Hello,

We sell pocket-money electronic toys through toy shops and want to add a small line-following robot. A child draws a track with a thick black marker and the robot drives along it. It should look like a cheerful character, with a head, antennae, two lit eyes, chest details and arms that a child can turn and that stay where they are put. We plan 200,000 a year.

The track is a black line 4 to 10 mm wide on matt white paper, on a flat table. On fresh cells the robot should run at 100 to 200 mm/s. It must run on four LR44 cells, which we already stock, at 3 V and about 0.1 W, for 1.5 hours on a set.

It has to fit our display pack: at most 90 mm high, 60 mm from front to back, and 100 mm wide however the arms stand. Please keep it under 60 g with cells.

It will be tested as a toy to EN 71-1, ASTM F963 and IEC 62115. Our test house asks for falls from 0.93 m, 136 N pressed on the toy and a 90 N pull on anything that sticks out. The cells must be reachable only with a tool, and no fastener may come loose when they are changed. Expect carpet fluff, and children who push it along by hand.

Factory cost should stay under 4 US dollars, without cells and pack. Our maker is an ordinary toy factory with its own toolroom, metal presses, plastics moulding, painting and pad printing, die casting, sewing and electronics assembly, and local suppliers for motors, rubber, turned parts and springs.

Regards,
Product manager, electronic toys

**Design reasoning**

**What a 60 g toy has to push**

I size the drive at the mass limit, 60 g or 0.59 N. The hardest running case is a bend, where one wheel stops and the other swings the robot round it. With two wheels in front and one sliding point behind, the rear point carries about 40% of the weight, 0.24 N. At a friction of 0.3 it drags with 0.07 N. It lies 34.4 mm from the stopped wheel and the driven wheel lies 27.8 mm away, so the driven tyre must push 0.07 × 34.4 / 27.8 = 0.087 N.

The rough cases are 0.59 × 0.93 = 0.55 J in a fall, 136 N on the head and 90 N on an arm or antenna. These set the structure.

**Drive low, cells high**

The base holds the drive, sensors and board; the torso holds the cells. Cells in the base would lower the centre of mass, but two stacks behind the motors would need 23 × 12 mm, just where the board carries its connectors. The back of the torso also gives a door that opens without turning the toy over. The price is a centre of mass about 28 mm up. On three points the robot tips at roughly 15 degrees, so two bumps, 1.2 mm above the floor, stand behind the wheels to catch it.

For the rear I choose one fixed skid. Two rear wheels would make four contacts, and a slightly warped floor could then lift a driven tyre. One skid keeps both tyres loaded and slides sideways in a bend.

**From 5000 rpm to walking pace**

The simplest drive is a slanted motor shaft with a 3 mm rubber tip on the paper. At 5000 rpm it runs at 785 mm/s, and at 0.07 mN m it pushes with only 0.047 N. It fails on both counts. Bought gearmotors would work, but two of them would take too much of a 4 dollar toy. A moulded worm and wheel give 16:1 in one stage.

- **Speed:** π × 9 × 5000 / 16 / 60 = 147 mm/s with a 9 mm tyre.
- **Torque:** 0.07 × 16 × 0.4 = 0.45 mN m at the wheel, taking 40% worm efficiency. The bend needs 0.087 × 4.5 = 0.39 mN m.
- **Reserve:** 0.77 mN m with both motors stalled.

The worm is PA6 and the wheel acetal, module 0.3. The wheel runs on a 1.5 mm steel pin held in two cheeks. The shafts stand 3.7 mm apart, 0.1 more than theory, so that moulding errors do not jam the teeth. A sprung acetal bridge presses both motors into their cradles and keeps that distance.

The worm does not turn backward. A child who pushes the toy therefore loads the teeth, and the tyre must slip first. It is a rubber ring stretched by 0.5 mm over a smooth 4.4 mm rim.

**Seeing a line up to 10 mm wide**

One sensor on the line's edge would be cheaper, but it has to weave all the time. Two sensors straddle the line, each with its own infrared emitter. Emitters stand at ±8.3 mm and phototransistors at ±3.7 mm, so they look at spots whose middles are 12 mm apart, each 1 mm outside a centred 10 mm line. White runs the motor on that side and black stops it, which turns the robot back to the line. No encoder is needed.

All four parts seat on the board, which puts their tips 3.8 mm above the paper. Each stands in its own well of black plastic, so an emitter cannot shine straight into its neighbour.

**A floor that carries the toy**

The chassis is a 1.5 mm pan of black ABS with motor troughs, wheel cheeks, sensor wells and board posts in one moulding. Each worm wheel runs in a guard, closed toward the floor, that keeps fluff out. The guard ends 0.6 mm above the floor, so when someone leans on the toy it lands before the tyre and pin take the full load.

A round guard would land on the middle of its 0.9 mm wall. Of 136 N on the head the front takes 136 × 20 / 31.5 = 86 N, or 43 N a guard, and that wall would see about 0.18 × 43 × 3.45 / 0.65 = 41 MPa, where ABS is about to yield. The guard is therefore square outside and stands on its two side walls. They see 136 / (2 × 0.9 × 4.8) = 16 MPa even if one guard takes the whole push.

The wheels' pins go in from the sides. Notches right through the pan's edge would leave corners that see more than 40 MPa. Each pin has only a round groove instead, 0.7 mm deep in the pan's underside, with a 3 mm wide bar on top. Pan and bar are 2.3 mm thick over the groove, which gives a section modulus of 3 × 2.3² / 6 = 2.6 mm³. The plain edge beside the wheel has 4 × 1.5² / 6 = 1.5 mm³.

**Six shells**

Two full-height shells would need fewer tools, but arms, antennae, chassis and leads would all have to stay in place while they close. I split head, torso and base into a front and a rear each. Every shell leaves its mould front to back without slides, and the screws go in from behind. Walls are 1.2 mm, 1.3 in the base. Flanged spigots lock head to torso and torso to base.

Arms and antennae are soft TPU with flanged roots shut in the seams. At 90 N the 3.4 mm end of the forearm sees 90 / 9.1 = 10 MPa and the antenna's root about 15 MPa. Two nubs on each arm's peg rub in the shoulder. An arm needs less than 0.1 mN m to hold its own weight, which the rubbing should exceed many times over. One arm and one antenna moulding serve both sides, which the cost aim asks for.

**Cells, contacts and door**

The cells stand as two stacks of two, which gives 3 V. Each stack has its own switch pole and diode, so neither feeds the other. Stamped stainless contacts slide into grooves of the rear shell. The ABS door is 2.5 mm thick behind the cells, hooks in with a tongue and closes with one captive M2.5 screw in a steel nut. A ribbon pulls the cells out.

**Volume decides the processes**

At 200,000 a year, steel moulds pay off for all the plastic pieces, and a progressive die for the contacts. Only the chassis, for its pin seats, and the worm, for its bore, need side cores. Tyres are compression moulded. Motors, pins, screws, nut, switch, lamps and connectors are bought.

**Leads and building order**

Motor leads end in 2-pole plugs, the eyes' in a 3-pole and the cells' in a 4-pole plug, so the three kinds cannot be mixed up. Eye leads run down the hollow neck, and all body leads pass through the waist. None crosses a moving joint.

Skid, wheels, motors and board go into the chassis from below or above, and two screws hold board and bridge. The front base shell slides over the chassis, the finished body slides in from behind and is plugged in, and the rear base shell closes it. Eight more screws hold the shells. Service means new cells; the shells too open from behind with a screwdriver.

**Check against the brief**

- **Character:** met as drawn, with a head, two antennae, an LED in each eye, and a badge and twelve keys on the chest.
- **Size:** met. 80 mm high, 50 mm front to back, 88 mm wide with both arms at their widest.
- **Mass under 60 g:** met; the parts add up to less than 50 g.
- **Speed 100 to 200 mm/s:** met by calculation on the straight, 147 mm/s. It falls as the cells sink, since nothing regulates it. In a bend, on one wheel, the robot's middle goes at 74 mm/s at most; the buyer must be asked whether that will do.
- **3 V, about 0.1 W:** met. Two motors at 13 mA and about 10 mA of electronics make 36 mA, or 0.11 W.
- **1.5 hours:** to be tested. It takes 54 mAh of a nominal 240, but button cells give much less than nominal at this current.
- **Lines of 4 to 10 mm:** to be tested, on bends in both directions and with common markers. Some dye inks look white in 940 nm infrared; if such lines fail, emitters and sensors must change to red light.
- **136 N:** to be tested. I estimate that the pan bows up to 1 mm and stays under 40 MPa. ABS yields at little more than that, so the margin is small, and the pan must be calculated in full, and thickened if need be, before its mould is cut. The square guards see 16 MPa, and bars strengthen the pan's edge over the pins. These are still the places to look at first after the test.
- **0.93 m falls, 90 N pull and the rest of the three toy standards:** to be tested.
- **Cells behind a tool:** met, as a screw closes the door.
- **No loose fastener:** to be tested. The door's lip holds the screw by only 0.2 mm of thread on each side. If it pulls through, its waist needs a retaining washer, and the rear shell a recess for it.
- **Arms stay put:** to be tested, as the friction depends on the fit of the nubs.
- **Fluff and pushing by hand:** to be tested. The gears are guarded but not sealed, and there is no clutch besides the slipping tyre. Should teeth break first, the ring must be stretched less.
- **4 dollars:** not costed. Prices for parts, moulding and assembly must be added up before moulds are ordered. Moulded gears, shared arms and antennae, shells without slides and a skid in place of rear wheels serve it.

design.py (build123d, millimetres) builds the pieces and their assembly, and ends with product, the parts list, where each made piece names the folder of its shop programs. Its other words: bodies: what moves as one, the first standing still; joins: how the copies of a body hold; joints: a tree, each at 0 in the pose drawn; holds_by: the pair that keeps a setting, or hand, or load; flexible: thin and springy; stops: copies that meet at the end of a range; couples: gears, screws, belts and cables; rolls: how it runs on the floor; cables: drawn only; order: each copy with the way it comes from, and how far; show: about six seconds of the product at work; along: threaded on before the wire is fixed; in_place: wound, tied or threaded where it sits; yearly: how many are made in a year; spec: the ratings, loads, sizes and flows of such a product; turn: leaves its place by turning; drives: what moves each axis. Part 1 of 2:

FILE: design.py
"""Line-following toy robot: six blue shells on a black chassis with two worm drives, run from four LR44 cells.

The robot faces -Y, and its left is +X. Shells part at a seam square to Y; "side" is FRONT or REAR of that seam,
and "hand" is LEFT or RIGHT. Shells, door, key panel, chassis and retainer have their origin on the floor, under the neck.
"""

from functools import cache
from math import acos, atan2, cos, degrees, hypot, pi, radians, sin, tan

from build123d import *


FRONT, REAR = -1, 1
LEFT, RIGHT = BOTH = (1, -1)
ABOVE = (Align.CENTER, Align.CENTER, Align.MIN)
BELOW = (Align.CENTER, Align.CENTER, Align.MAX)

# Mouldings in general
wall, rib = 1.2, 1.1
draft = 1
skin_draft = 2  # head and torso
core_draft = 0.6  # bosses, pockets and rails
shut_draft = 3  # openings in which steel shuts on steel
play, lead_in = 0.1, 0.3
fit = 0.2  # clearance across a seat, twice what a moulding strays
far = 30  # past every wall

# Tapping screws for plastics, one size throughout
screw_d, screw_length, screw_point, screw_head_d, screw_head_h = 1.7, 6, 1.4, 3.2, 1.4
pilot_d, pilot_depth, clearance_d, counterbore_d = 1.35, 6, 1.9, 3.5
boss_d, tube_d = 3.4, 5.4
boss_entry = 0.8  # each front boss enters its rear tube so far, and locates the shells
screw_seat = boss_entry + rib

# Head; places on it are (along, up) from its middle
head_width, head_height, head_depth, head_edge = 35.6, 15.5, 21, 2.4
head_x, head_z, head_roll = -3.4, 61.5, 14.3
head_at = Pos(head_x, 0, head_z) * Rot(0, -head_roll, 0)
face_y = -head_depth / 2
big_eye, small_eye = (-6.7, 0.3), (10.5, -0.8)
big_rim_d, small_rim_d, rim_height, rim_edge = 12.8, 8, 1.4, 0.6
disc_d, disc_edge, disc_height, disc_crown, pupil_d = 9, 1.2, 2.5, 9, 3.2
disc_peg_y, disc_peg_d = 3.6, 1.4
dish_d, dish_depth, dish_angle = 5, 0.9, 35
led_d, led_flange_d, led_flange, led_height, led_leg, led_leg_width, led_pitch = 3, 3.8, 1, 5.2, 4, 0.5, 2.54  # T-1 lamp
led_seats, led_socket_d = {big_eye: -8.5, small_eye: -7.7}, 5.2
head_screws = ((-12.4, 0), (3.5, 0))

# Antennae
antenna_root, antenna_lean, antenna_length, stem_d, ball_d = 6.5, 35, 6.5, 3.1, 6.6
root_neck, root_foot, foot_height = (2.8, 2.2), (6, 5.4), 1.6  # for a pull of 90 N

# Neck: ribs as (x, z, diameter, tilt)
neck_ribs, neck_rib_height = ((-0.1, 48.9, 13.4, 8), (-0.4, 51.1, 13.1, 11), (-0.9, 53.3, 12.8, 14)), 3
neck_spigot, neck_bore, neck_hollow = (9.6, 8.4), 6, 8.4
flange, flange_gap = 1.5, 0.2  # neck and waist reach under the wall that holds them

# Torso: rows as (z, half width, half depth) through the centres of its round edges; its back mirrors its chest
torso_edge = 2.4
seat_row, hip_row, top_row = torso_rows = ((22.9, 18.6, 12.5), (27, 21.9, 13.8), (46.1, 15.1, 9.7))
torso_bottom, torso_top = seat_row[0] - torso_edge, top_row[0] + torso_edge
chest_lean = degrees(atan2(hip_row[2] - top_row[2], top_row[0] - hip_row[0]))
badge_at, badge_d, badge_height, badge_edge = (12.8, 43.6), 6.2, 0.8, 0.3
dumbbell_span, dumbbell_d, dumbbell_bar, dumbbell_depth = 2.9, 1.7, 0.6, 0.6
waist_spigot = (17, 11)
upper_screws = [(hand * 10.5, 45.1) for hand in BOTH]
lower_screws = [(hand * 17.6, 26.2) for hand in BOTH]
torso_screws = upper_screws + lower_screws

# Key panel, and the y of its levels
window_width, window_height, window_z, window_edge = 27, 16, 31.5, 0.3
panel_back, panel_face, step_face, key_face = -12.3, -13.4, -13.9, -15.3
step_top, step_bottom, step_height, step_draft = 24.2, 23.4, 14, 10
key_width, key_height, key_corner, key_edge, key_pitch = 4.5, 3.6, 0.5, 0.3, 4.1
key_columns, keys_z = (-8.5, -3.1, 3.1, 8.5), 31.4
keys = [(x, keys_z + row * key_pitch) for x in key_columns for row in (-1, 0, 1)]
panel_pegs, peg_d, peg_length = [(hand * 11.6, 34) for hand in BOTH], 1.8, 2

# Shoulders and arms; an arm lies in its XY plane, with its peg on X and the collar's face at x = 0
shoulder_x, shoulder_z, shoulder_rise = 19.6, 43.8, 17
collar_d, collar_flare, collar_edge, collar_depth = 7.7, 10, 0.6, 2.3
arm_peg_d, arm_flange_d, arm_flange, bearing_length = 3.6, 6, 1.6, 3.2  # for a pull of 90 N
arm_flange_x = -bearing_length - fit
nub_d, nub_squeeze = 1.4, 0.25  # two nubs on each peg rub in the collar
upper_arm_length, upper_arm_angle, upper_arm_root_d, upper_arm_tip_d = 16, 7.5, 4.7, 3.7
elbow_d, elbow_width, elbow_dish_d, elbow_dish = 5.6, 5.6, 3.6, 0.7
forearm_length, forearm_angle, forearm_root_d, forearm_tip_d = 9.4, 90, 3.7, 3.4
claw_angle, claw_offset, claw_depth, arm_edge = 104, 0.6, 4.8, 0.4
claw_outside, claw_inside = (5, 6.1), (2.9, 3.7)  # half axes
swings = {LEFT: -8, RIGHT: 26}  # of the forearms, toward the front

# Base: an oval of three arcs a quarter, domed from the skirt up
base_y, base_width, base_length, base_wall = 1.2, 47.6, 50, 1.3
corner_x, corner_y, corner_r = 6.2, 7.9, 16.1
skirt_z, dome_z, dome_r = 4.6, 7.9, 14.5
groove_z, dip_z, dip_top, dip_bottom, groove_width, groove_depth = 14.3, 11.9, 11.4, 9.4, 0.45, 0.3
nose_plate = ((8.3, 13.2), (9.8, 15.2), (8.8, 16.8))
arch_r, arch_face, arch_edge, arch_draft = 7.2, 24.3, 0.4, 4
hub_z, hub_d, hub_face, hub_edge, hub_crown, cap_d, cap_height = 9.2, 12.2, 26.1, 1.9, 0.5, 3.6, 0.25
base_screws = [(hand * 17.8, 11.4) for hand in BOTH]
rail_x, rail, upper_rail_start = 19.8, 1, 7
ledges = {FRONT: (11.6, -16.6), REAR: (0, 22.4)}  # their inner corners; they bear on the chassis beside wheels and skid

# Bay for two stacks of two IEC LR44 cells
cell_d, cell_h, cell_cap_d, cell_cap = 11.6, 5.4, 9, 0.3
cell_x, cell_y = 6.5, 4
bay_z, bay_width, bay_height, bay_floor = 35, 25, 14, -2
stack_room, lip_reach, groove = 11, 0.9, 0.4  # lips over the contacts' edges hold them to the wall, and stop the cells before a finger yields
divider_height, divider_y = 1.6, 6
ribbon_width, ribbon, ribbon_lap, ribbon_slot = 6, 0.1, 5, 1  # it lies behind both stacks, and pulls them out

# Battery door
door_width, door_height, door_corner = 28.2, 14.6, 1
door_screw, door_ear_d, door_seat, door_lip = (16.4, bay_z), 7, 12.6, 1.3
backing, backing_height, tongue_reach, pad_height = 1.3, 10.6, 2, 9  # the backing takes the cells' blow in a fall, and ends in the tongue

# The door's M2.5 screw and its ISO 4032 nut
door_screw_d, door_screw_pitch, door_screw_length, door_head_d, door_head_h = 2.5, 0.45, 7, 4.5, 1.7
waist_d, waist_length, captive_hole = 1.9, 4.5, 2.1  # the thread cuts its way through the door once; it leaves the nut 0.9 before it meets the door again
nut_flats, nut_height, nut_y, nut_grip, nut_stop = 5, 2, 7.9, 0.06, (1.7, 0.9)

# Cell contacts, one at each end of each stack
strip, strip_radius = 0.2, 0.8  # finger and frame spring together, like a hairpin
frame_width, tab_width, root_width, bar_width, slit = 9.2, 3, 1.6, 1.2, 0.6
lug_root, lug_angle, lug_length, lug_hole, lug_end = -0.2, 60, 3.8, 1.5, 1.2
finger_width, crest_width, finger_run, finger_tail = 4.4, 2.4, 6.2, 0.8
crest_y = cell_y - bay_floor  # the crest lies on the cells' axis, within the 3.8 flat of the standard's minus pole
finger_lift = (bay_height - 2 * cell_h) / 2 + crest_y * tan(radians(core_draft)) - strip
finger_angle = degrees(atan2(finger_lift, finger_run))
bend_setback = (strip_radius + strip / 2) * tan(radians(finger_angle / 2))
finger_length, bar_y = hypot(finger_run, finger_lift) - 2 * bend_setback, crest_y + finger_run + 2 * bend_setback
finger_preload = 7  # degrees; half of it is left on cells that are 5.0 high, the least of the standard
tab_slot = (tab_width + 2 * play, 1)

# Wheels, and the worm drives behind them
wheel_x, wheel_y, tyre_d, tyre_width, tread_r, rim_d = 13.9, -11.5, 9, 2, 0.9, 4.4
tyre_stretch = 0.5  # on the diameter; the tyre slips on its smooth rim before the teeth give, when the toy is pushed along
module, wheel_teeth, pressure_angle = 0.3, 16, 20
tooth_thinning, thread_thinning, mesh_allowance = 0.04, 0.06, 0.1  # the last is added to the centre distance
gear_x, gear_width, wheel_hub_d, drum_d = 10.5, 2.9, 3.8, 5.2
gear_overhang = 1.6  # the teeth reach so far outboard of the worm's axis, so that its crest clears the drum through the wheel's side play
gear_side = gear_x + gear_overhang - wheel_x
gear_d = module * (wheel_teeth + 2)
worm_pitch_d, worm_length, worm_hub_d, worm_hub = 2.4, 5.4, 2, 1.2  # the hub takes the gate's scar
axle_d, axle_length, axle_end, axle_play = 1.5, 10, 7.3, 0.2
knurl_ridges, axle_knurl, shaft_knurl = 12, (1.4, 0.1), (3, 0.045)  # length and rise; straight knurls bite into outer cheek and worm
motor_d, motor_length, shaft_d, shaft_length, motor_y = 7, 14, 0.8, 7, -6.5  # 0714 coreless motor
axle_z = tyre_d / 2
pin_z = axle_z - axle_play / 2  # the robot's weight rests each pin on the bottom of its wheel's bore
motor_z = axle_z + (module * wheel_teeth + worm_pitch_d) / 2 + mesh_allowance

# Chassis, rear skid and motor retainer
pan_z, pan, pan_gap, wing_length, tail_y = 4.6, 1.5, 0.2, 23, 24.2  # the tail is flat, so that the gate's scar clears the shell
pan_top = pan_z + pan
inner_cheek, outer_cheek, cheek_r = (6.1, 8.7), (15.6, 17.4), 2.2  # from and to, in x
pin_bar = (3, 4.2)  # in x and y; it strengthens the pan's edge over the groove through which the pin goes in
wheel_gap, gate_room = 0.5, 0.4
tyre_side = wheel_x - tyre_width / 2 - wheel_gap
gear_gap, guard = 0.3, 0.9  # a guard shuts each worm wheel in, and meets the floor when the toy is leant on
cradle_ys, cradle_rise, stop_z = (-4.4, 0), 0.2, 7.4
skid_y, skid_d, skid_nose, skid_peg_d, stake_d, stake_height = 20, 4.6, 2, 2.6, 4, 0.7  # one skid, so that both tyres keep their load
rest_x, rest_y, rest_length = 6.2, 13.5, 10  # ribs under the board's sockets
retainer_y, retainer_z, saddle_width = sum(cradle_ys) / 2, 12.7, 5
retainer_preload = 0.3  # each arm is drawn so far into its motor

# Two bumps behind the hubs stay clear of the floor, and catch the robot when it tips
bump_x, bump_y, bump_z, bump_d = 11, 14, 1.2, 4.6

# Board and what stands on it
board_z, board_thickness = 9, 0.8
board_top = board_z + board_thickness
board_side = ((10.4, -20.5), (10.4, -14.9), (8.2, -14.9), (8.2, -7.2), (6.5, -7.2), (6.5, 8), (13.6, 8), (13.6, 18.9))
board_corner, board_screw_hole, board_boss_hole = 0.6, 2, 3.6
sensor_x, emitter_x, sensor_y, sensor_hole = 3.7, 8.3, -17.8, 0.9  # T-1 parts with lenses, seated on the board, each in its own well
shield_z, shield_wall = 3.7, 0.9
switch_y, switch_body, switch_pins, switch_hole = 5.2, (9, 3.6, 3.5), (2.5, 3.3), 0.9  # JS202011CQN slide switch
lever_width, lever_height, lever_travel = 1.5, 2, 2
pin_width, pin_end = 0.4, 0.5  # leads through the board
socket_y, socket_depth, socket_height = 13.9, 4.25, 2.9  # JST SH, side entry; the mouths look backward
plug_nose, mated_depth, plug_pitch, plug_grip = (1.8, 3), 6.3, 1, 0.02
cell_socket_x, eye_socket_x = 3.4, -3.9
motor_poles, eye_poles, cell_poles = 2, 3, 4  # no plug fits another kind's socket
wire_d, wire_bend = 0.5, 1.7


# ---------------------------------------------------------------- features that recur


def slope(angle):
    return tan(radians(angle))


def polar(length, angle):
    return Vector(length * cos(radians(angle)), length * sin(radians(angle)))


def mirrored(points):
    """A row of points and its mirror image, as one outline."""
    return [*points, *[(-x, y) for x, y in reversed(points)]]


def post(x, z, d, start, end, taper=core_draft):
    """A round post or hole along Y, d across at start and narrower toward end."""
    length, foot = abs(end - start), Plane((x, start, z), x_dir=(0, 0, 1), z_dir=(0, end - start, 0))
    return Solid.make_cone(d / 2, d / 2 - length * slope(taper), length, foot) if taper else Solid.make_cylinder(d / 2, length, foot)


def prism(sketch, start, end, taper=0):
    """A sketch of (x, z), drawn along Y from start to end, and narrower toward end."""
    face = sketch.face()
    with BuildPart() as solid:
        extrude(face if face.normal_at().Z > 0 else -face, abs(end - start), taper=taper)
    forward = Rot(90, 0, 0) * solid.part
    return Pos(0, start, 0) * (forward if end < start else forward.mirror(Plane.XZ))


def block(x, z, width, height, start, end, taper=core_draft, corner=0):
    """A rectangular block or pocket along Y, width by height at start and narrower toward end."""
    if taper < 0:
        grow = abs(end - start) * slope(-taper)
        return block(x, z, width + 2 * grow, height + 2 * grow, end, start, -taper, corner and corner + grow)
    with BuildSketch() as section, Locations((x, z)):
        if corner:
            RectangleRounded(width, height, corner)
        else:
            Rectangle(width, height)
    return prism(section.sketch, start, end, taper)


def upright(feature, x, y, *sizes, start, end, **more):
    """A post or block along Z instead, at (x, y)."""
    return Rot(-90, 0, 0) * feature(x, y, *sizes, -start, -end, **more)


def crosswise(y, z, d, start, end):
    """A cylinder along X."""
    return Solid.make_cylinder(d / 2, abs(end - start), Plane((min(start, end), y, z), z_dir=(1, 0, 0)))


def half(side, seam=0):
    """All that lies on one side of a seam."""
    return block(0, far, 5 * far, 5 * far, seam, seam + side * far, 0)


def cushion(rows, radius, side):
    """Half of a body with flat, drafted faces and round edges, through rows of (z, half width, half depth)."""
    corners = []
    for k, (z, width, depth) in enumerate(rows):
        way = (k == 0) - (k == len(rows) - 1)
        lean = way and (rows[k + way][1] - width) / (rows[k + way][0] - z)
        for y in (-wall, depth):
            drawn_in = y * slope(skin_draft)
            corners += [(hand * (width + (lean * way - 1) * drawn_in), side * y, z + way * drawn_in) for hand in BOTH]
    with BuildPart() as body:
        ConvexPolyhedron(corners)
        offset(amount=radius)
    return body.part


def boss(x, z, seam=0):
    """A front shell's screw boss, before it is cut off at the wall."""
    return post(x, z, boss_d, seam + boss_entry, seam - far, -core_draft)


def tube(x, z, seam=0):
    """A rear shell's screw tube, before it is cut off at the wall."""
    return post(x, z, tube_d, seam, seam + far, -core_draft)


def pilot(x, z, start, end=None):
    """The pilot hole of a tapping screw, with its lead-in."""
    end = start - pilot_depth if end is None else end
    mouth = start + (lead_in if end > start else -lead_in)
    return post(x, z, pilot_d, start, end, core_draft / 2) + post(x, z, pilot_d + lead_in, start, mouth, 30)


def counterbore(x, z, seam=0):
    """The way of a screw from behind, down to its seat."""
    return post(x, z, counterbore_d, seam + screw_seat, seam + far, -core_draft)


def tube_bore(x, z, seam=0):
    """Counterbore, clearance hole and the socket for the front boss."""
    socket = post(x, z, boss_d + play, seam + boss_entry, seam, -2 * shut_draft)
    return counterbore(x, z, seam) + post(x, z, clearance_d, seam + screw_seat, seam, -core_draft) + socket


def spigot(size, top, under, side):
    """Half of the flanged spigot of neck or waist. The next shells close round it, and their wall runs from top to under."""
    width, depth = size
    foot = under - flange_gap - wall / 2
    stem = block(0, (top + foot + wall / 2) / 2, width, top - foot + wall / 2, 0, side * depth / 2, shut_draft)
    return stem + block(0, foot, width + 2 * flange, wall, 0, side * (depth / 2 + flange))


def spigot_hole(size, top, side, room=fit):
    """The opening for one half of a spigot."""
    width, depth = size
    return block(0, top, width + room, 4 * wall, 0, side * (depth + room) / 2, shut_draft)


# ---------------------------------------------------------------- head


@cache
def head_skin(side, inset=0):
    rows = [(way * (head_height / 2 - head_edge), head_width / 2 - head_edge, head_depth / 2 - head_edge) for way in (-1, 1)]
    return head_at * cushion(rows, head_edge - inset, side)


@cache
def neck_way():
    """The hollow of the neck, for the eye leads."""
    narrow, wide, top = torso_top + wall / 2, torso_top + 2 * wall, head_z - head_height / 4
    with BuildPart() as way:
        with BuildSketch(Plane.XZ):
            Polygon((0, 0), (neck_bore / 2, 0), (neck_bore / 2, narrow), (neck_hollow / 2, wide), (neck_hollow / 2, top), (0, top), align=None)
        revolve()
    return way.part


def antenna_holes(side):
    return [head_at * Pos(hand * antenna_root, 0, 0) * spigot_hole(root_neck, head_height / 2, side, 0) for hand in BOTH]


@cache
def head_half(side):
    """What both head shells share: the hollow box, the ribbed neck and the seats of the antennae."""
    with BuildPart() as shell:
        for x, z, d, tilt in neck_ribs:
            section = Plane((x, 0, z), x_dir=(1, 0, slope(tilt)), z_dir=(0, -1, 0))
            with BuildSketch(section):
                SlotOverall(d, neck_rib_height)
                split(bisect_by=Plane.YZ)
            revolve(axis=Axis(section.origin, section.y_dir))
        split(bisect_by=Plane.XY.offset(torso_top))
        add(spigot(neck_spigot, torso_top, torso_top - wall, side))
        add(head_skin(side))
        add(half(side), mode=Mode.INTERSECT)
        add([head_skin(side, wall), neck_way(), *antenna_holes(side)], mode=Mode.SUBTRACT)
    return shell.part


def eye_rim(eye, d):
    with BuildPart() as rim:
        add(post(*eye, d, face_y + wall / 2, face_y - rim_height, shut_draft))
        fillet(rim.edges().sort_by(Axis.Y)[0], rim_edge)
    return head_at * rim.part


@cache
def make_head_front():
    rim_y = face_y - rim_height
    with BuildPart() as shell:
        add(head_half(FRONT))
        add([eye_rim(big_eye, big_rim_d), eye_rim(small_eye, small_rim_d)])
        add(head_at * post(*big_eye, disc_d + fit, face_y, rim_y, -draft), mode=Mode.SUBTRACT)
        add(head_at * post(big_eye[0], big_eye[1] + disc_peg_y, disc_peg_d + fit, face_y, face_y + wall, -draft), mode=Mode.SUBTRACT)
        add(head_at * post(*small_eye, dish_d, rim_y, rim_y + dish_depth, dish_angle), mode=Mode.SUBTRACT)
        for eye, led_seat in led_seats.items():
            add(head_at * post(*eye, led_socket_d, led_seat, face_y + wall / 2, -draft))
            add(head_at * post(*eye, led_d + fit, rim_y, led_seat, -core_draft), mode=Mode.SUBTRACT)
        for x, z in head_screws:
            add(head_at * boss(x, z) & head_skin(FRONT, wall / 2))
            add(head_at * pilot(x, z, boss_entry), mode=Mode.SUBTRACT)
    return shell.part


@cache
def make_head_rear():
    with BuildPart() as shell:
        add(head_half(REAR))
        for x, z in head_screws:
            add(head_at * tube(x, z) & head_skin(REAR, wall / 2))
            add(head_at * tube_bore(x, z), mode=Mode.SUBTRACT)
    return shell.part


@cache
def make_eye_disc():
    """The domed iris of the big eye; its back lies at z = 0."""
    pupil, edge = (pupil_d / 2, disc_height), (disc_d / 2 - disc_edge * slope(draft), disc_edge)
    with BuildPart() as disc:
        with BuildSketch(Plane.XZ):
            with BuildLine():
                Polyline(pupil, (pupil_d / 2 + disc_height * slope(draft), 0), (disc_d / 2, 0), edge)
                RadiusArc(pupil, edge, disc_crown)
            make_face()
        revolve()
        add(upright(post, 0, disc_peg_y, disc_peg_d, start=0, end=-wall, taper=shut_draft))
    return disc.part


@cache
def make_antenna():
    """Ball and stem lean toward +X; the head's top lies at z = 0, with the keyed root below it."""
    stem, under = Plane.XY.rotated((0, antenna_lean, 0)), wall + play
    with BuildPart() as antenna:
        with Locations(stem):
            Cylinder(stem_d / 2, 2 * antenna_length)
        split(bisect_by=Plane.XY)
        with Locations(stem.offset(antenna_length)):
            Sphere(ball_d / 2)
        for side in BOTH:
            add(block(0, (play - under) / 2, root_neck[0], under + 2 * lead_in, 0, side * root_neck[1] / 2, shut_draft))
            add(block(0, -under - foot_height / 2, root_foot[0], foot_height, 0, side * root_foot[1] / 2, draft))
    return antenna.part


# ---------------------------------------------------------------- torso


@cache
def torso_skin(side, inset=0):
    return cushion(torso_rows, torso_edge - inset, side)


def chest(side, depth=0):
    """The plane of the chest or the back, so far under the skin; it looks outward."""
    out = Vector(0, side * cos(radians(chest_lean)), sin(radians(chest_lean)))
    return Plane(Vector(0, side * hip_row[2], hip_row[0]) + out * (torso_edge - depth), x_dir=(1, 0, 0), z_dir=out)


def layer(solid, side, outer, inner):
    """What of a solid lies between two depths under the chest or the back."""
    return solid.split(chest(side, inner)).split(chest(side, outer), Keep.BOTTOM)


def shoulder(hand):
    """The middle of a collar's face: X points out along the shoulder's axis, Y along the forearm, Z to the front."""
    out = (hand * cos(radians(shoulder_rise)), 0, sin(radians(shoulder_rise)))
    return Plane((hand * shoulder_x, 0, shoulder_z), x_dir=out, z_dir=(0, -1, 0))


def collar(hand):
    root_d = collar_d + 2 * collar_depth * slope(collar_flare)
    with BuildPart() as ring:
        Cone(root_d / 2, collar_d / 2, collar_depth, align=BELOW)
        fillet(ring.edges().sort_by(Axis.Z)[-1], collar_edge)
    return shoulder(hand).location * Rot(0, 90, 0) * ring.part


def bearing_pad(hand, side):
    """Lengthens a collar's bore inward, and gives the arm's flange a square seat."""
    pad = block((-bearing_length - wall) / 2, 0, bearing_length - wall, arm_flange_d, 0, side * far, -core_draft)
    return Pos(hand * shoulder_x, 0, shoulder_z) * Rot(0, hand * (90 - shoulder_rise) - 90, 0) * pad & torso_skin(side, wall / 2)


def shoulder_bores():
    return [shoulder(hand).location * crosswise(0, 0, arm_peg_d + play, -2 * collar_depth, far) for hand in BOTH]


def waist_way(side):
    """The hollow of the waist, for the leads to the board."""
    width, depth = waist_spigot
    return block(0, seat_row[0] - far / 2, width - 2 * wall, far, 0, side * (depth / 2 - wall), shut_draft)


@cache
def torso_half(side):
    """What both torso shells share: the hollow body, the shoulder collars, the neck's seat and the waist."""
    with BuildPart() as shell:
        add([torso_skin(side), *map(collar, BOTH)])
        add(spigot(waist_spigot, torso_bottom, torso_bottom - base_wall, side))
        add(half(side), mode=Mode.INTERSECT)
        add([torso_skin(side, wall), spigot_hole(neck_spigot, torso_top, side), waist_way(side)], mode=Mode.SUBTRACT)
        add([bearing_pad(hand, side) for hand in BOTH])
        add(shoulder_bores(), mode=Mode.SUBTRACT)
    return shell.part


def badge():
    with BuildSketch() as dumbbell, Locations(badge_at):
        Rectangle(dumbbell_span, dumbbell_bar)
        with GridLocations(dumbbell_span, 0, 2, 1):
            Circle(dumbbell_d / 2)
    with BuildPart() as disc:
        add(layer(post(*badge_at, badge_d, key_face, 0, -draft), FRONT, -badge_height, wall / 2))
        fillet(disc.faces().sort_by(Axis(chest(FRONT).origin, chest(FRONT).z_dir))[-1].edges(), badge_edge)
        add(layer(prism(dumbbell.sketch, 0, -far), FRONT, -wall, dumbbell_depth - badge_height), mode=Mode.SUBTRACT)
    return disc.part


def window():
    return block(0, window_z, window_width, window_height, panel_back, -far, -draft)


@cache
def make_torso_front():
    inside = torso_skin(FRONT, wall / 2)
    with BuildPart() as shell:
        add(torso_half(FRONT))
        add(badge())
        add(block(0, window_z - wall / 2, window_width + 2 * rib, window_height + 2 * rib + wall, panel_back + rib, -far, -draft) & inside)
        add(window(), mode=Mode.SUBTRACT)
        fillet([e for e in shell.edges(Select.LAST) if max(v.Y for v in e.vertices()) < panel_back - play], window_edge)
        add([post(x, z, peg_d + fit + play, panel_back, panel_back + rib, -draft) for x, z in panel_pegs], mode=Mode.SUBTRACT)
        add([block(x, z + boss_d / 2, boss_d - 4 * play, boss_d, 0, -far, -core_draft) & inside for x, z in upper_screws])
        # a rib reaches across the seam, so that the door's nut can't be pushed out of its pocket
        stop_x = door_screw[0] + door_screw_d / 2 + lead_in
        add(block(stop_x + nut_stop[0] / 2, bay_z, *nut_stop, nut_y - nut_height - play, -wall, -core_draft))
        add(block(stop_x - play + nut_flats / 2, bay_z, nut_flats, rib, 0, -far, -core_draft) & inside)
        for x, z in torso_screws:
            add(boss(x, z) & inside)
            add(pilot(x, z, boss_entry), mode=Mode.SUBTRACT)
    return shell.part


def door_prism(grow=0):
    """The outline of the door, with the ear for its screw, drawn through the back."""
    with BuildSketch() as outline, Locations((0, bay_z)):
        RectangleRounded(door_width + 2 * grow, door_height + 2 * grow, door_corner + grow)
        SlotCenterPoint((door_screw[0] / 2, 0), (door_screw[0], 0), door_ear_d + 2 * grow)
    return prism(outline.sketch, 0, far)


def ear(d, start, taper):
    """The sunk end of the door, from its backing to its screw."""
    inner = cell_x + cell_d / 2 - rib
    return post(*door_screw, d, start, far, taper) + block((inner + door_screw[0]) / 2, bay_z, door_screw[0] - inner, d - play, start, far, taper)


def tongue_notch():
    """Takes the door's tongue behind the wall of the back."""
    notch = block(-door_width / 2, bay_z, 2 * (tongue_reach + 2 * lead_in), backing_height + 2 * fit, 0, far, 0)
    return layer(notch, REAR, wall - play, wall + backing + rib)


def bay():
    """All that is sunk into the back: the room for the cells, the contacts' grooves, the door's recess and the hole for its screw."""
    with BuildPart() as room:
        add(block(0, bay_z, bay_width, stack_room, bay_floor, far, -core_draft))
        for way in BOTH:
            divider = (0, bay_z + way * stack_room / 2, 2 * cell_x - cell_d - 2 * play, 2 * divider_height)
            add(block(*divider, bay_floor, divider_y), mode=Mode.SUBTRACT)
        for hand in BOTH:
            add(block(hand * cell_x, bay_z, frame_width - 2 * lip_reach, bay_height, bay_floor, far, -core_draft))
            add([block(hand * cell_x, bay_z + way * (bay_height - groove) / 2, frame_width + fit, groove, bay_floor, far, -core_draft) for way in BOTH])
    screw_hole = post(*door_screw, door_screw_d + lead_in, nut_y, door_seat, -draft)
    return [room.part, layer(door_prism(), REAR, -wall, wall), ear(door_ear_d - 2 * play, door_seat - door_lip, -draft), screw_hole]


def nut_pocket():
    with BuildSketch() as hexagon, Locations(door_screw):
        RegularPolygon((nut_flats - nut_grip) / 2, 6, major_radius=False)
    with BuildSketch() as mouth:
        offset(hexagon.sketch, lead_in / 2, kind=Kind.INTERSECTION)
    front = nut_y - nut_height
    return prism(hexagon.sketch, nut_y, front) + prism(mouth.sketch, front, front + lead_in, 30)


@cache
def make_torso_rear():
    inside = torso_skin(REAR, wall / 2)
    beside_bay = (bay_width / 2 + rib / 2 + far / 2, bay_z, far)
    with BuildPart() as shell:
        add(torso_half(REAR))
        add(block(0, bay_z, bay_width + 2 * rib, bay_height + 2 * rib, bay_floor - rib, far, -core_draft) & inside)
        add(layer(door_prism(rib), REAR, wall / 2, wall + rib) & inside)
        add(block(*beside_bay, door_ear_d + 2 * rib, door_seat - door_lip - rib, far, -draft) & inside)
        add(block(*beside_bay, nut_flats + 2 * rib, nut_y - nut_height, door_seat, -draft) & inside)
        add([block(x, z, tube_d, tube_d + wall / 2, 0, far, -core_draft) & inside for x, z in upper_screws])
        add([tube(x, z) & inside for x, z in lower_screws])
        add([tube_bore(x, z) for x, z in torso_screws], mode=Mode.SUBTRACT)
        add([*bay(), tongue_notch(), nut_pocket()], mode=Mode.SUBTRACT)
        for way in BOTH:
            slots = [block(hand * cell_x, bay_z + way * (bay_height - tab_slot[1]) / 2, *tab_slot, bay_floor, bay_floor - rib, 0) for hand in BOTH]
            add(slots, mode=Mode.SUBTRACT)
        add(block((ribbon_slot - bay_width) / 2, bay_z, ribbon_slot, ribbon_width + 2 * fit, bay_floor, bay_floor - rib, 0), mode=Mode.SUBTRACT)
    return shell.part


def door_counterbore():
    return post(*door_screw, door_head_d + lead_in, door_seat, far, -draft)


@cache
def make_battery_door():
    tongue_tip, backing_end = -door_width / 2 - tongue_reach, bay_width / 2 - lead_in
    plate = block((tongue_tip + backing_end) / 2, bay_z, backing_end - tongue_tip, backing_height, 0, far, 0)
    pads = [block(hand * cell_x, bay_z, rib - play, pad_height, cell_y + cell_d / 2 + ribbon + fit, far, -draft) for hand in BOTH]
    with BuildPart() as door:
        add(door_prism(-play).split(chest(REAR, wall)) & torso_skin(REAR))
        add(layer(plate, REAR, wall, wall + backing))
        add([feature.split(chest(REAR, wall), Keep.BOTTOM) for feature in (*pads, ear(door_ear_d - 2 * lead_in - fit, door_seat - door_lip, -shut_draft))])
        add(door_counterbore(), mode=Mode.SUBTRACT)
        add(post(*door_screw, captive_hole, door_seat, door_seat - door_lip, -draft), mode=Mode.SUBTRACT)
    return door.part


def key_hollows():
    return [block(x, z, key_width - 2 * rib, key_height - 2 * rib, panel_back, key_face + rib, draft) for x, z in keys]


@cache
def make_key_panel():
    with BuildSketch() as step, Locations((0, keys_z)):
        Polygon(*mirrored([(step_bottom / 2, -step_height / 2), (step_top / 2, step_height / 2)]), align=None)
    with BuildPart() as key:
        add(block(0, 0, key_width, key_height, step_face, key_face, shut_draft, key_corner))
        fillet(key.faces().sort_by(Axis.Y)[0].edges(), key_edge)
    with BuildPart() as panel:
        add(block(0, window_z, window_width - fit, window_height - fit, panel_back, panel_face, draft))
        add(prism(step.sketch, panel_face, step_face, step_draft))
        with Locations([(x, 0, z) for x, z in keys]):
            add(key.part)
        add(key_hollows(), mode=Mode.SUBTRACT)
        add([post(x, z, peg_d, panel_back, panel_back + peg_length, shut_draft) for x, z in panel_pegs])
    return panel.part


@cache
def make_arm():
    """One moulding for both sides: turned half round on its peg, the raised arm is the hanging one."""
    elbow = polar(upper_arm_length, upper_arm_angle)
    wrist = elbow + polar(forearm_length, forearm_angle)
    tips = wrist + polar((claw_outside[1] + claw_inside[1]) / 2, claw_angle) + polar(claw_offset, claw_angle - 90)
    with BuildPart() as claw:
        with BuildSketch(Pos(tips) * Rot(0, 0, claw_angle + 90)):
            Ellipse(*claw_outside)
            Ellipse(*claw_inside, mode=Mode.SUBTRACT)
            split(bisect_by=Plane.XZ, keep=Keep.BOTTOM)
        extrude(amount=claw_depth / 2, both=True)
        fillet(claw.edges(), arm_edge)
    with BuildPart() as disc:
        Cylinder(elbow_d / 2, elbow_width)
        fillet(disc.edges().filter_by(GeomType.CIRCLE), arm_edge)
        for way in BOTH:
            with Locations(Plane((0, 0, way * elbow_width / 2), z_dir=(0, 0, -way))):
                Cone(elbow_dish_d / 2, elbow_dish_d / 2 - 2 * play, elbow_dish, align=ABOVE, mode=Mode.SUBTRACT)
    with BuildPart() as arm:
        with Locations(Plane((0, 0, 0), z_dir=elbow)):
            Cone(upper_arm_root_d / 2, upper_arm_tip_d / 2, upper_arm_length, align=ABOVE)
        split(bisect_by=Plane.YZ.offset(fit))
        add(crosswise(0, 0, arm_peg_d, arm_flange_x, 2 * lead_in))
        add(crosswise(0, 0, arm_flange_d, arm_flange_x - arm_flange, arm_flange_x))
        with Locations([(-bearing_length / 2, 0, way * ((arm_peg_d + play - nub_d) / 2 + nub_squeeze)) for way in BOTH]):
            Sphere(nub_d / 2)
        with Locations(Plane(elbow, z_dir=wrist - elbow)):
            Cone(forearm_root_d / 2, forearm_tip_d / 2, forearm_length, align=ABOVE)
        add([Pos(elbow) * disc.part, claw.part])
    return arm.part


def bent_strip(y, width, *legs):
    """Strip that leaves y toward -Y; each leg bends up by an angle (down, if negative), and goes on for a length."""
    here, heading = (y, strip / 2), (-1, 0)
    with BuildPart() as bent:
        with BuildSketch(Plane.YZ):
            with BuildLine():
                for angle, length in legs:
                    bend = JernArc(here, heading, strip_radius + strip / 2, -angle)
                    heading = bend % 1
                    here = bend @ 1 + heading * length
                    Line(bend @ 1, here)
            trace(line_width=strip)
        extrude(amount=width / 2, both=True)
    return bent.part


def contact_body():
    """The contact without its lug. Its frame lies on z = 0 with its shoulders at y = 0, and its finger rises to a crest under the cells."""
    outline = [(tab_width / 2, lug_root), (tab_width / 2, 0), (frame_width / 2, 0), (frame_width / 2, bar_y + bar_width)]
    taper = [(crest_width / 2, root_width), (crest_width / 2, crest_y), (finger_width / 2, bar_y)]
    with BuildPart() as finger:
        with BuildSketch():
            Polygon(*mirrored(taper), align=None)
        extrude(amount=cell_h)
        add(bent_strip(bar_y, frame_width, (finger_angle, finger_length), (-2 * finger_angle, finger_tail)), mode=Mode.INTERSECT)
    with BuildPart() as body:
        with BuildSketch():
            Polygon(*mirrored(outline), align=None)
            with Locations((0, (root_width + bar_y) / 2)):
                Rectangle(finger_width + 2 * slit, bar_y - root_width, mode=Mode.SUBTRACT)
        extrude(amount=strip)
        add(finger.part)
    return body.part


lug_at = Pos(0, lug_root, strip + strip_radius) * Rot(-lug_angle, 0, 0) * Pos(0, lug_end - lug_length, -strip_radius - strip / 2)  # its hole


@cache
def make_cell_contact():
    """A leaf spring in a frame; its solder lug is bent round the edge of its slot, and stands clear of the bay's floor."""
    with BuildPart() as contact:
        add([contact_body(), bent_strip(lug_root, tab_width, (lug_angle, lug_length))])
        with Locations(lug_at):
            Cylinder(lug_hole / 2, 2 * strip, mode=Mode.SUBTRACT)
    return contact.part


# ---------------------------------------------------------------- base


def base_plan(inset=0):
    """The oval, as flank, corner and nose arcs that run into each other."""
    a, b = base_width / 2, base_length / 2
    flank_r = ((a - corner_x) ** 2 + corner_y**2 - corner_r**2) / (2 * (a - corner_x - corner_r))
    nose_r = ((b - corner_y) ** 2 + corner_x**2 - corner_r**2) / (2 * (b - corner_y - corner_r))
    corner = Vector(corner_x, corner_y)
    p, q = (corner + (corner - centre).normalized() * (corner_r - inset) for centre in (Vector(a - flank_r, 0), Vector(0, b - nose_r)))
    with BuildSketch() as plan:
        with BuildLine():
            for hand in BOTH:
                ThreePointArc((hand * p.X, -p.Y), (hand * (a - inset), 0), (hand * p.X, p.Y))
                ThreePointArc((-q.X, hand * q.Y), (0, hand * (b - inset)), (q.X, hand * q.Y))
                for side in BOTH:
                    RadiusArc((hand * p.X, side * p.Y), (hand * q.X, side * q.Y), -hand * side * (corner_r - inset))
        make_face()
    return Pos(0, base_y) * plan.sketch


def level(z, side, up):
    """A plane that is z high at the base's seam, and falls (up = 1) or rises (up = -1) away from it, for draft."""
    return Plane((0, base_y, z), x_dir=(1, 0, 0), z_dir=(0, side * slope(core_draft), up))


@cache
def dome(side, inset=0):
    """The dome over its skirt, which still runs on below the floor."""
    with BuildPart() as body:
        extrude(Pos(0, 0, -far / 2) * base_plan(inset), far / 2 + dome_z + dome_r - inset, (0, 0, 1))
        fillet(body.edges().group_by(Axis.Z)[-1], dome_r - inset)
        split(bisect_by=level(torso_bottom - inset, side, 1), keep=Keep.BOTTOM)
    return body.part


@cache
def arches(side, inset=0):
    """Half of both wheel arches, as one bar through the base."""
    r = arch_r - inset
    with BuildPart() as bar:
        with BuildSketch(Plane.YZ), Locations((base_y, hub_z)):
            Circle(r)
            Rectangle(2 * r, far / 2, align=(Align.CENTER, Align.MAX))
        extrude(amount=far, both=True)
        add(block(0, 0, 2 * (arch_face - inset), 2 * far, base_y, base_y + side * 2 * arch_r, arch_draft), mode=Mode.INTERSECT)
        if not inset:
            rims = [e for e in bar.edges() if abs(e.center().X) > rail_x and abs(e.center().Y - base_y) > r / 2]
            fillet(rims, arch_edge)
    return bar.part


def hub(hand):
    """A dummy wheel with its cap."""
    back, top = arch_face - base_wall - 2 * lead_in, hub_face + cap_height
    with BuildPart() as wheel:
        with BuildSketch(Plane((0, base_y, hub_z), x_dir=(hand, 0, 0), z_dir=(0, -hand, 0))) as section:
            Polygon((back, 0), (top, 0), (top - play / 2, cap_d / 2 - play), (hub_face, cap_d / 2), (hub_face - hub_crown, hub_d / 2), (back, hub_d / 2), align=None)
            fillet(section.vertices().group_by(Axis.Y)[-1].sort_by(Axis.X)[-1], hub_edge)
        revolve(axis=Axis((0, base_y, hub_z), (1, 0, 0)))
    return wheel.part


def trim(side):
    """The groove round the dome and, at the nose, its dip and the sunk plate above it."""
    run = [(far, groove_z), (dip_top, groove_z), (dip_bottom, dip_z)] if side == FRONT else [(far, groove_z)]
    with BuildSketch() as lines:
        with BuildLine():
            Polyline(*mirrored(run))
            offset(amount=groove_width / 2, kind=Kind.INTERSECTION)
        make_face()
        if side == FRONT:
            Polygon(*mirrored(nose_plate), align=None)
    return [prism(face, base_y, side * far) - dome(side, groove_depth) for face in lines.faces()]


@cache
def base_room(side, inset=base_wall):
    return dome(side, inset) + arches(side, inset)


def waist_hole(side):
    """The waist stands a little ahead of the base's seam."""
    hole = spigot_hole(waist_spigot, torso_bottom, side)
    return hole + block(0, torso_bottom, waist_spigot[0] + fit, 4 * wall, 0, base_y, -core_draft) if side == FRONT else hole


def ledge(side, hand):
    """A shelf over the edge of the chassis, with a lead-in."""
    x, y = ledges[side]
    with BuildPart() as shelf:
        add(block(hand * (x + far / 2), pan_top + play / 2 + wall / 2, far, wall, y, side * far, -core_draft))
        chamfer(shelf.faces().sort_by(Axis.Y)[0 if side == REAR else -1].edges().sort_by(Axis.Z)[0], lead_in)
    return shelf.part & base_room(side, base_wall / 2)


@cache
def base_half(side):
    """What both base shells share: dome, arches, hubs, the seat of the waist, and the rails and ledges that hold the chassis."""
    rail_width = arch_face - rail_x
    rails = ((pan_top - lead_in - rail / 2, 0), (pan_top + rib + play / 2 + rail / 2, upper_rail_start))
    with BuildPart() as shell:
        add(dome(side))
        add(trim(side), mode=Mode.SUBTRACT)
        add(arches(side))
        split(bisect_by=level(skirt_z, side, -1), keep=Keep.BOTTOM)
        add([hub(hand) for hand in BOTH])
        add(half(side, base_y), mode=Mode.INTERSECT)
        add([base_room(side), waist_hole(side)], mode=Mode.SUBTRACT)
        for z, start in rails:
            for hand in BOTH:
                bar = block(hand * (rail_x + rail_width / 2), z, rail_width, rail, base_y + side * start, side * far, -core_draft)
                add(bar & base_room(side, base_wall / 2))
        add([ledge(side, hand) for hand in BOTH])
    return shell.part


@cache
def make_base_front():
    with BuildPart() as shell:
        add(base_half(FRONT))
        for x, z in base_screws:
            add(boss(x, z, base_y) & dome(FRONT, base_wall / 2))
            add(pilot(x, z, base_y + boss_entry), mode=Mode.SUBTRACT)
    return shell.part


@cache
def make_base_rear():
    with BuildPart() as shell:
        add(base_half(REAR))
        for x, z in base_screws:
            add(tube(x, z, base_y) & dome(REAR, base_wall / 2))
            add(tube_bore(x, z, base_y), mode=Mode.SUBTRACT)
    return shell.part


# ---------------------------------------------------------------- chassis and drives


def motor_room(hand, lift):
    """A seat that is a little wider and longer than the motor, and so far above its axis."""
    return post(hand * gear_x, motor_z + lift, motor_d + fit, motor_y, motor_y + motor_length + fit, 0)


def gear_well(hand):
    """The room of a worm wheel inside its guard, open toward the tyre and upward."""
    d = gear_d + 2 * gear_gap
    with BuildPart() as well:
        add(upright(block, hand * (inner_cheek[1] + wheel_x) / 2, wheel_y, wheel_x - inner_cheek[1], d, start=pan_top, end=axle_z - d / 2))
        fillet(well.edges().group_by(Axis.Z)[0].filter_by(Axis.X), d / 2 - play)
    return well.part


def bump(hand, inset=0):
    """A round-nosed bump under the pan, or the hollow in it."""
    r, top = bump_d / 2 - inset, pan_top if inset else pan_z
    with BuildPart() as nose:
        add(upright(post, hand * bump_x, bump_y, 2 * r, start=top, end=bump_z + inset, taper=2 * draft))
        fillet(nose.edges().sort_by(Axis.Z)[0], r - lead_in)
    return nose.part


def axle_way(hand):
    """The pin's seat in both cheeks, and its way in from the side."""
    seat = crosswise(wheel_y, pin_z, axle_d, hand * axle_end, hand * far)
    mouth = Plane((hand * outer_cheek[1], wheel_y, pin_z), z_dir=(-hand, 0, 0))
    entry = crosswise(wheel_y, pin_z, axle_d + lead_in, hand * outer_cheek[1], hand * far)
    return seat + entry + Solid.make_cone((axle_d + lead_in) / 2, axle_d / 2, lead_in, mouth)


def chassis_bores():
    """What is sunk into the chassis from above: the wells of emitters and sensors, the motors' troughs, the bumps' hollows and two pilots."""
    bores = [upright(pilot, 0, sensor_y, start=board_z, end=shield_z), upright(pilot, 0, retainer_y, start=board_top - fit, end=pan_z)]
    for hand in BOTH:
        bores += [motor_room(hand, fit / 2), bump(hand, rib)]
        for x in (sensor_x, emitter_x):
            well = upright(post, hand * x, sensor_y, led_d + fit, start=shield_z, end=board_z, taper=-core_draft)
            bores.append(well + upright(post, hand * x, sensor_y, led_flange_d + fit, start=board_z - led_flange - fit, end=board_z, taper=-draft))
    return bores

@cache
def make_chassis():
    """Floor pan in black, infrared-tight ABS, with the light shield, the wheels' cheeks and guards, the motors' troughs and the board's posts."""
    pan_width = 2 * (rail_x - 2 * play)
    shield_d = led_flange_d + fit + 2 * shield_wall
    wall_x, wall_y = inner_cheek[1] - rib / 2, wheel_y - gear_d / 2 - gear_gap - rib / 2
    motor_end = motor_y + motor_length + fit
    with BuildPart() as chassis:
        # pan, and the wings that run in the rails of the base
        with BuildSketch(Plane.XY.offset(pan_z)):
            add(base_plan(base_wall + pan_gap))
            with Locations((0, tail_y - far)):
                Rectangle(pan_width, 2 * far, mode=Mode.INTERSECT)
        extrude(amount=pan)
        with BuildSketch(Plane.XY.offset(pan_top)):
            add(base_plan(base_wall + pan_gap))
            with Locations((0, base_y)):
                Rectangle(2 * far, wing_length, mode=Mode.INTERSECT)
            Rectangle(pan_width - 2 * rib, 2 * far, mode=Mode.SUBTRACT)
        extrude(amount=rib)
        # light shield, cross rib, board posts, the window of the switch and the hole of the skid
        for end, d in ((board_z, shield_d), (shield_z, shield_d - 2 * lead_in)):
            add(upright(block, 0, sensor_y, 2 * emitter_x + d, d, start=pan_top, end=end, corner=d / 2 - play))
        add(upright(block, 0, wheel_y, 2 * wall_x, rib, start=pan_top, end=board_z))
        add(upright(post, 0, retainer_y, tube_d, start=pan_top, end=board_z))
        add(upright(post, 0, retainer_y, boss_d, start=board_z, end=board_top - fit, taper=shut_draft))
        slot = [size + 2 * wheel_gap for size in switch_body[:2]]
        add(upright(block, 0, switch_y, *slot, start=pan_top, end=pan_z, taper=-shut_draft), mode=Mode.SUBTRACT)
        add(upright(post, 0, skid_y, skid_peg_d + play, start=pan_top, end=pan_z, taper=-2 * shut_draft), mode=Mode.SUBTRACT)
        for hand in BOTH:
            # guard of the worm wheel, square so that it lands on its side walls; one wall over it stops the motor, the other the worm's end
            pod, pod_start = gear_d + 2 * (gear_gap + guard), inner_cheek[1] - rib
            add(upright(block, hand * (pod_start + tyre_side) / 2, wheel_y, tyre_side - pod_start, pod, start=pan_z, end=axle_z - pod / 2))
            add(upright(block, hand * wall_x, (wall_y + motor_y) / 2, rib, motor_y - wall_y, start=pan_top, end=board_z))
            add(upright(block, hand * (wall_x + tyre_side - rib / 2) / 2, wall_y, tyre_side - wall_x + rib / 2, rib, start=pan_top, end=board_z))
            # trough of the motor, which runs into the guard; cheeks and window of the wheel
            trough = post(hand * gear_x, motor_z, motor_d + 2 * wall, motor_y - rib - guard / 2, motor_end + rib, 0)
            add(trough.split(Plane.XY.offset(pan_z), Keep.BOTTOM))
            add([crosswise(wheel_y, pan_z, 2 * cheek_r, hand * start, hand * end) for start, end in (inner_cheek, outer_cheek)])
            add(upright(block, hand * outer_cheek[1], wheel_y, *pin_bar, start=pan_top, end=pan_top + pan))
            opening = (hand * (tyre_side + outer_cheek[0]) / 2, wheel_y, outer_cheek[0] - tyre_side, tyre_d + 2 * wheel_gap)
            add([gear_well(hand), upright(block, *opening, start=pan_top, end=0, taper=-core_draft)], mode=Mode.SUBTRACT)
            add(axle_way(hand), mode=Mode.SUBTRACT)
            # cradles and rear stop of the motor
            for y in cradle_ys:
                add(upright(block, hand * gear_x, y, motor_d + 2 * rib, rib, start=pan_top, end=motor_z + cradle_rise))
            add(upright(block, hand * gear_x, motor_y + motor_length / 2, motor_d + fit, motor_length, start=motor_z + fit / 2, end=board_top,
                        taper=-shut_draft), mode=Mode.SUBTRACT)
            add(upright(block, hand * gear_x, motor_end + rib / 2, motor_d / 2, rib, start=pan_top, end=stop_z))
            # rest of the board, and the bump
            add([upright(block, hand * rest_x, rest_y, rib, rest_length, start=pan_top, end=board_z), bump(hand)])
        add(chassis_bores(), mode=Mode.SUBTRACT)
    return chassis.part


def retainer_bore():
    return upright(post, 0, retainer_y, counterbore_d, start=board_top + rib, end=retainer_z + rib, taper=-draft)


@cache
def make_motor_retainer():
    """A leaf spring over both motors; its screw holds the board down, and its arms press the motors into their cradles."""
    size = (2 * gear_x + saddle_width + 2 * rib, cradle_ys[1] - cradle_ys[0] + 2 * rib)
    with BuildPart() as bridge:
        add(upright(block, 0, retainer_y, *size, start=retainer_z, end=retainer_z + rib, taper=draft, corner=rib))
        add(upright(post, 0, retainer_y, tube_d, start=board_top, end=retainer_z, taper=-draft))
        for hand in BOTH:
            for y in cradle_ys:
                add(upright(block, hand * gear_x, y, saddle_width, rib, start=retainer_z, end=motor_z + 2 * rib, taper=draft))
            add(motor_room(hand, -fit / 2 - retainer_preload), mode=Mode.SUBTRACT)
        add(retainer_bore(), mode=Mode.SUBTRACT)
        add(upright(post, 0, retainer_y, clearance_d, start=board_top + rib, end=board_top, taper=-draft), mode=Mode.SUBTRACT)
    return bridge.part


def skid_body(peg):
    """The shoulder lies at z = 0, with a peg of that length above it and the round nose below."""
    with BuildPart() as skid:
        with BuildSketch(Plane.XZ) as section:
            Polygon((0, -pan_z), (skid_nose + play, -pan_z), (skid_d / 2, 0), (skid_peg_d / 2, 0), (skid_peg_d / 2, peg), (0, peg), align=None)
            fillet(section.vertices().group_by(Axis.Y)[0].sort_by(Axis.X)[-1], skid_nose)
        revolve()
    return skid.part


@cache
def make_skid():
    """Its peg is staked hot over the pan."""
    with BuildPart() as skid:
        add(skid_body(pan))
        with Locations((0, 0, pan)):
            Cylinder(stake_d / 2, stake_height, align=ABOVE)
    return skid.part


@cache
def make_worm():
    """One right-hand start; a ridge passes over +X halfway along."""
    lead = pi * module
    root, tip = worm_pitch_d / 2 - 1.25 * module, worm_pitch_d / 2 + module
    turns = round(worm_length / lead / 2) + 1
    with BuildSketch(Plane.XZ) as gap:
        corners = ((root, -1), (tip + play, -1), (tip + play, 1), (root, 1))
        Polygon(*[(r, way * (lead / 4 + thread_thinning / 2 + (r - worm_pitch_d / 2) * slope(pressure_angle))) for r, way in corners], align=None)
    groove = Solid.sweep(gap.sketch.face(), Helix(lead, lead, worm_pitch_d / 2), is_frenet=True)
    with BuildPart() as worm:
        Cylinder(tip, worm_length, rotation=(0, 0, 45))
        for turn in range(-turns, turns - 1):
            add(Pos(0, 0, (turn + 0.5) * lead) * groove, mode=Mode.SUBTRACT)
        with Locations((0, 0, worm_length / 2)):
            Cylinder(worm_hub_d / 2, worm_hub, align=ABOVE)
        add(worm_bore(), mode=Mode.SUBTRACT)
    return worm.part


def worm_bore():
    """The knurl of the motor's shaft bites into it; the shaft enters from +Z."""
    top = worm_length / 2 + worm_hub
    mouth = upright(post, 0, 0, shaft_d + lead_in, start=top, end=top - lead_in, taper=35)
    return upright(post, 0, 0, shaft_d, start=-worm_length / 2, end=top, taper=0) + mouth


def gear_outline():
    """Involute teeth; a gap lies on X."""
    pitch_r = module * wheel_teeth / 2
    base_r, root, tip = pitch_r * cos(radians(pressure_angle)), pitch_r - 1.25 * module, pitch_r + module
    involute = lambda r: degrees(tan(acos(base_r / r)) - acos(base_r / r))
    half_tooth = lambda r: 90 / wheel_teeth - degrees(tooth_thinning / 2 / pitch_r) + involute(pitch_r) - involute(r)
    radii, foot = [base_r + (tip - base_r) * k / 4 for k in range(5)], half_tooth(base_r)
    with BuildSketch() as tooth:
        with BuildLine():
            for way in BOTH:
                Spline(*[polar(r, way * half_tooth(r)) for r in radii])
            Line(polar(tip, half_tooth(tip)), polar(tip, -half_tooth(tip)))
            Polyline(polar(base_r, foot), polar(root - play, foot), polar(root - play, -foot), polar(base_r, -foot))
        make_face()
    with BuildSketch() as gear:
        Circle(root)
        with PolarLocations(0, wheel_teeth, 180 / wheel_teeth):
            add(tooth.sketch)
    return gear.sketch


@cache
def make_wheel():
    """Worm wheel, the drum that shuts its guard, and the rim in one; the tyre's middle lies at z = 0, and +Z points outboard."""
    inner, outer = inner_cheek[1] + fit - wheel_x, outer_cheek[0] - gate_room - wheel_x
    side = tyre_width / 2
    hub_r, bore_r, drum_r, rim_r = wheel_hub_d / 2, (axle_d + axle_play) / 2, drum_d / 2, rim_d / 2
    with BuildPart() as wheel:
        extrude(Pos(0, 0, gear_side) * gear_outline(), gear_width, (0, 0, -1))
        with BuildSketch(Plane.XZ):
            Polygon((bore_r, inner), (hub_r, inner), (hub_r, gear_side), (drum_r, gear_side), (drum_r, -side), (rim_r, -side), (rim_r, side - lead_in),
                    (hub_r, side), (hub_r, outer), (bore_r + lead_in, outer), (bore_r, outer - lead_in), align=None)
        revolve()
        Cylinder(bore_r, far, mode=Mode.SUBTRACT)
    return wheel.part


@cache
def make_tyre():
    bore_r = (rim_d - tyre_stretch) / 2
    with BuildPart() as tyre:
        with BuildSketch(Plane.XZ) as section:
            with Locations((bore_r, 0)):
                Rectangle(tyre_d / 2 - bore_r, tyre_width, align=(Align.MIN, Align.CENTER))
            fillet(section.vertices().group_by(Axis.X)[-1], tread_r)
        revolve()
    return tyre.part


sensor_leads = [(hand * x, sensor_y + way * led_pitch / 2) for hand in BOTH for x in (sensor_x, emitter_x) for way in BOTH]
switch_leads = [(a * switch_pins[0], switch_y + b * switch_pins[1] / 2) for a in (-1, 0, 1) for b in BOTH]


@cache
def make_board():
    with BuildPart() as board:
        with BuildSketch() as outline:
            Polygon(*mirrored(board_side), align=None)
            fillet(outline.vertices(), board_corner)
            holes = (([(0, sensor_y)], board_screw_hole), ([(0, retainer_y)], board_boss_hole), (sensor_leads, sensor_hole), (switch_leads, switch_hole))
            for places, d in holes:
                with Locations(places):
                    Circle(d / 2, mode=Mode.SUBTRACT)
        extrude(amount=board_thickness)
    return board.part


# ---------------------------------------------------------------- bought parts


def turned(*profile):
    with BuildPart() as part:
        with BuildSketch(Plane.XZ):
            Polygon(*profile, align=None)
        revolve()
    return part.part


def pan_head_screw(d, head_d, head_h, *shank):
    """The shank's outline runs from the tip up to the head, which bears on z = 0."""
    with BuildPart() as screw:
        add(turned(*shank, (head_d / 2, 0), (head_d / 2, 0.6 * head_h), (0.35 * head_d, head_h), (0, head_h)))
        with Locations((0, 0, head_h)), PolarLocations(0, 2, angular_range=180):
            Box(d, d / 4, d / 2, align=BELOW, mode=Mode.SUBTRACT)
    return screw.part


def make_screw():
    r, tip = screw_d / 2, -screw_length
    return pan_head_screw(screw_d, screw_head_d, screw_head_h, (0, tip), (0.15, tip), (r, tip + screw_point), (r, 0))


def make_door_screw():
    r, tip = door_screw_d / 2, -door_screw_length
    shank = ((0, tip), (r - lead_in, tip), (r, tip + lead_in), (r, -waist_length), (waist_d / 2, -waist_length), (waist_d / 2, 0))
    return pan_head_screw(door_screw_d, door_head_d, door_head_h, *shank)


def make_door_nut():
    with BuildPart() as nut:
        with BuildSketch():
            RegularPolygon(nut_flats / 2, 6, major_radius=False)
            Circle(door_screw_d / 2, mode=Mode.SUBTRACT)
        extrude(amount=nut_height)
    return nut.part


def make_pull_ribbon():
    """Glued behind the bay's floor, it comes through its slot, runs behind both stacks and is folded over the left one."""
    slot_x, side_x = (ribbon_slot - bay_width) / 2, (bay_width - ribbon) / 2
    behind, floor, over = bay_floor - rib - ribbon / 2, bay_floor + ribbon / 2, cell_y + cell_d / 2 + ribbon
    with BuildPart() as band:
        with BuildSketch():
            with BuildLine():
                corners = ((slot_x + ribbon_lap, behind), (slot_x, behind), (slot_x, floor), (side_x, floor), (side_x, over), (0, over))
                FilletPolyline(*corners, radius=(lead_in, lead_in, cell_d / 4, cell_d / 4))
            trace(line_width=ribbon)
        extrude(amount=ribbon_width / 2, both=True)
    return band.part


def knurl(d, top, length, rise):
    """A straight knurl on a shaft along Z, from top downward."""
    with BuildPart() as ridges:
        with BuildSketch(Plane.XY.offset(top)):
            Polygon(*[polar(d / 2 + rise * (-1) ** k, 180 * k / knurl_ridges) for k in range(2 * knurl_ridges)], align=None)
        extrude(amount=-length)
    return ridges.part


def make_axle_pin():
    with BuildPart() as pin:
        Cylinder(axle_d / 2, axle_length, align=ABOVE)
        chamfer(pin.edges().sort_by(Axis.Z)[0], lead_in)
        add(knurl(axle_d, axle_length, *axle_knurl))
    return pin.part


def make_motor_case():
    """Can, front bush, inner magnet and brush cap; the shaft leaves the face at z = 0 toward +Z."""
    r, bush, can, magnet, cap = motor_d / 2, shaft_d / 2 + 0.02, motor_d / 2 - 0.3, 2.5, 1.5 - motor_length
    return turned((bush, 0), (r, 0), (r, -motor_length), (0, -motor_length), (0, cap), (can, cap), (can, -0.8), (magnet, -0.8), (magnet, -10.6), (bush, -10.6))


def make_motor_rotor():
    """Knurled shaft, commutator disc and the cup of the winding."""
    r, inside, outside = shaft_d / 2, 2.65, 3.05
    with BuildPart() as rotor:
        add(turned((0, shaft_length), (r, shaft_length), (r, -10.8), (inside, -10.8), (inside, -1.4), (outside, -1.4), (outside, -11.6), (r, -11.6), (r, -12.4), (0, -12.4)))
        add(knurl(shaft_d, shaft_length - 2 * lead_in, *shaft_knurl))
    return rotor.part


def make_cell():
    """The plus can stands on z = 0."""
    return turned((0, 0), (cell_d / 2, 0), (cell_d / 2, cell_h - cell_cap), (cell_cap_d / 2, cell_h - cell_cap), (cell_cap_d / 2, cell_h), (0, cell_h))


def make_led(leg):
    """A T-1 lamp or phototransistor; its flange stands on z = 0."""
    with BuildPart() as led:
        Cylinder(led_flange_d / 2, led_flange, align=ABOVE)
        Cylinder(led_d / 2, led_height - led_d / 2, align=ABOVE)
        with Locations((0, 0, led_height - led_d / 2)):
            Sphere(led_d / 2)
        with GridLocations(led_pitch, 0, 2, 1):
            Box(led_leg_width, led_leg_width, leg, align=BELOW)
    return led.part


def make_switch_body():
    """It hangs under the board, whose underside lies at z = 0."""
    with BuildPart() as body:
        Box(*switch_body, align=BELOW)
        with GridLocations(*switch_pins, 3, 2):
            Box(pin_width, pin_width / 2, board_thickness + pin_end, align=ABOVE)
        with Locations((0, 0, -switch_body[2])):
            Box(lever_width + lever_travel, lever_width + play, lever_height, align=ABOVE, mode=Mode.SUBTRACT)
    return body.part


def make_switch_lever():
    with BuildPart() as lever:
        Box(lever_width, lever_width, 2 * lever_height)
    return lever.part


def plug_body(poles, grow=0):
    """The keyed nose of a plug, as it lies in its socket, whose mouth looks toward +Z."""
    height, depth = plug_nose
    with BuildPart() as nose, Locations((0, 0, socket_depth)):
        Box((poles + 1) * plug_pitch + grow, height + grow, depth, align=BELOW)
        with Locations((0, height / 2)):
            Box(plug_pitch / 2 + grow, plug_pitch / 2 + grow, depth, align=BELOW)
    return nose.part


def make_socket(poles):
    with BuildPart() as socket:
        Box((poles + 2) * plug_pitch, socket_height, socket_depth, align=ABOVE)
        add(plug_body(poles), mode=Mode.SUBTRACT)
    return socket.part


def make_plug(poles):
    with BuildPart() as plug:
        add(plug_body(poles, plug_grip))
        with Locations((0, 0, socket_depth)):
            Box((poles + 2) * plug_pitch, socket_height - play, mated_depth - socket_depth, align=ABOVE)
    return plug.part


# ---------------------------------------------------------------- places

FORWARD, BACKWARD = Rot(90, 0, 0), Rot(-90, 0, 0)  # turn +Z toward the front and toward the back
wheel_at = [Pos(hand * wheel_x, wheel_y, axle_z) * Rot(0, hand * 90, 0) for hand in BOTH]
motor_at = [Pos(hand * gear_x, motor_y, motor_z) * FORWARD for hand in BOTH]
led_at = [head_at * Pos(x, led_seat + led_flange, z) * FORWARD for (x, z), led_seat in led_seats.items()]
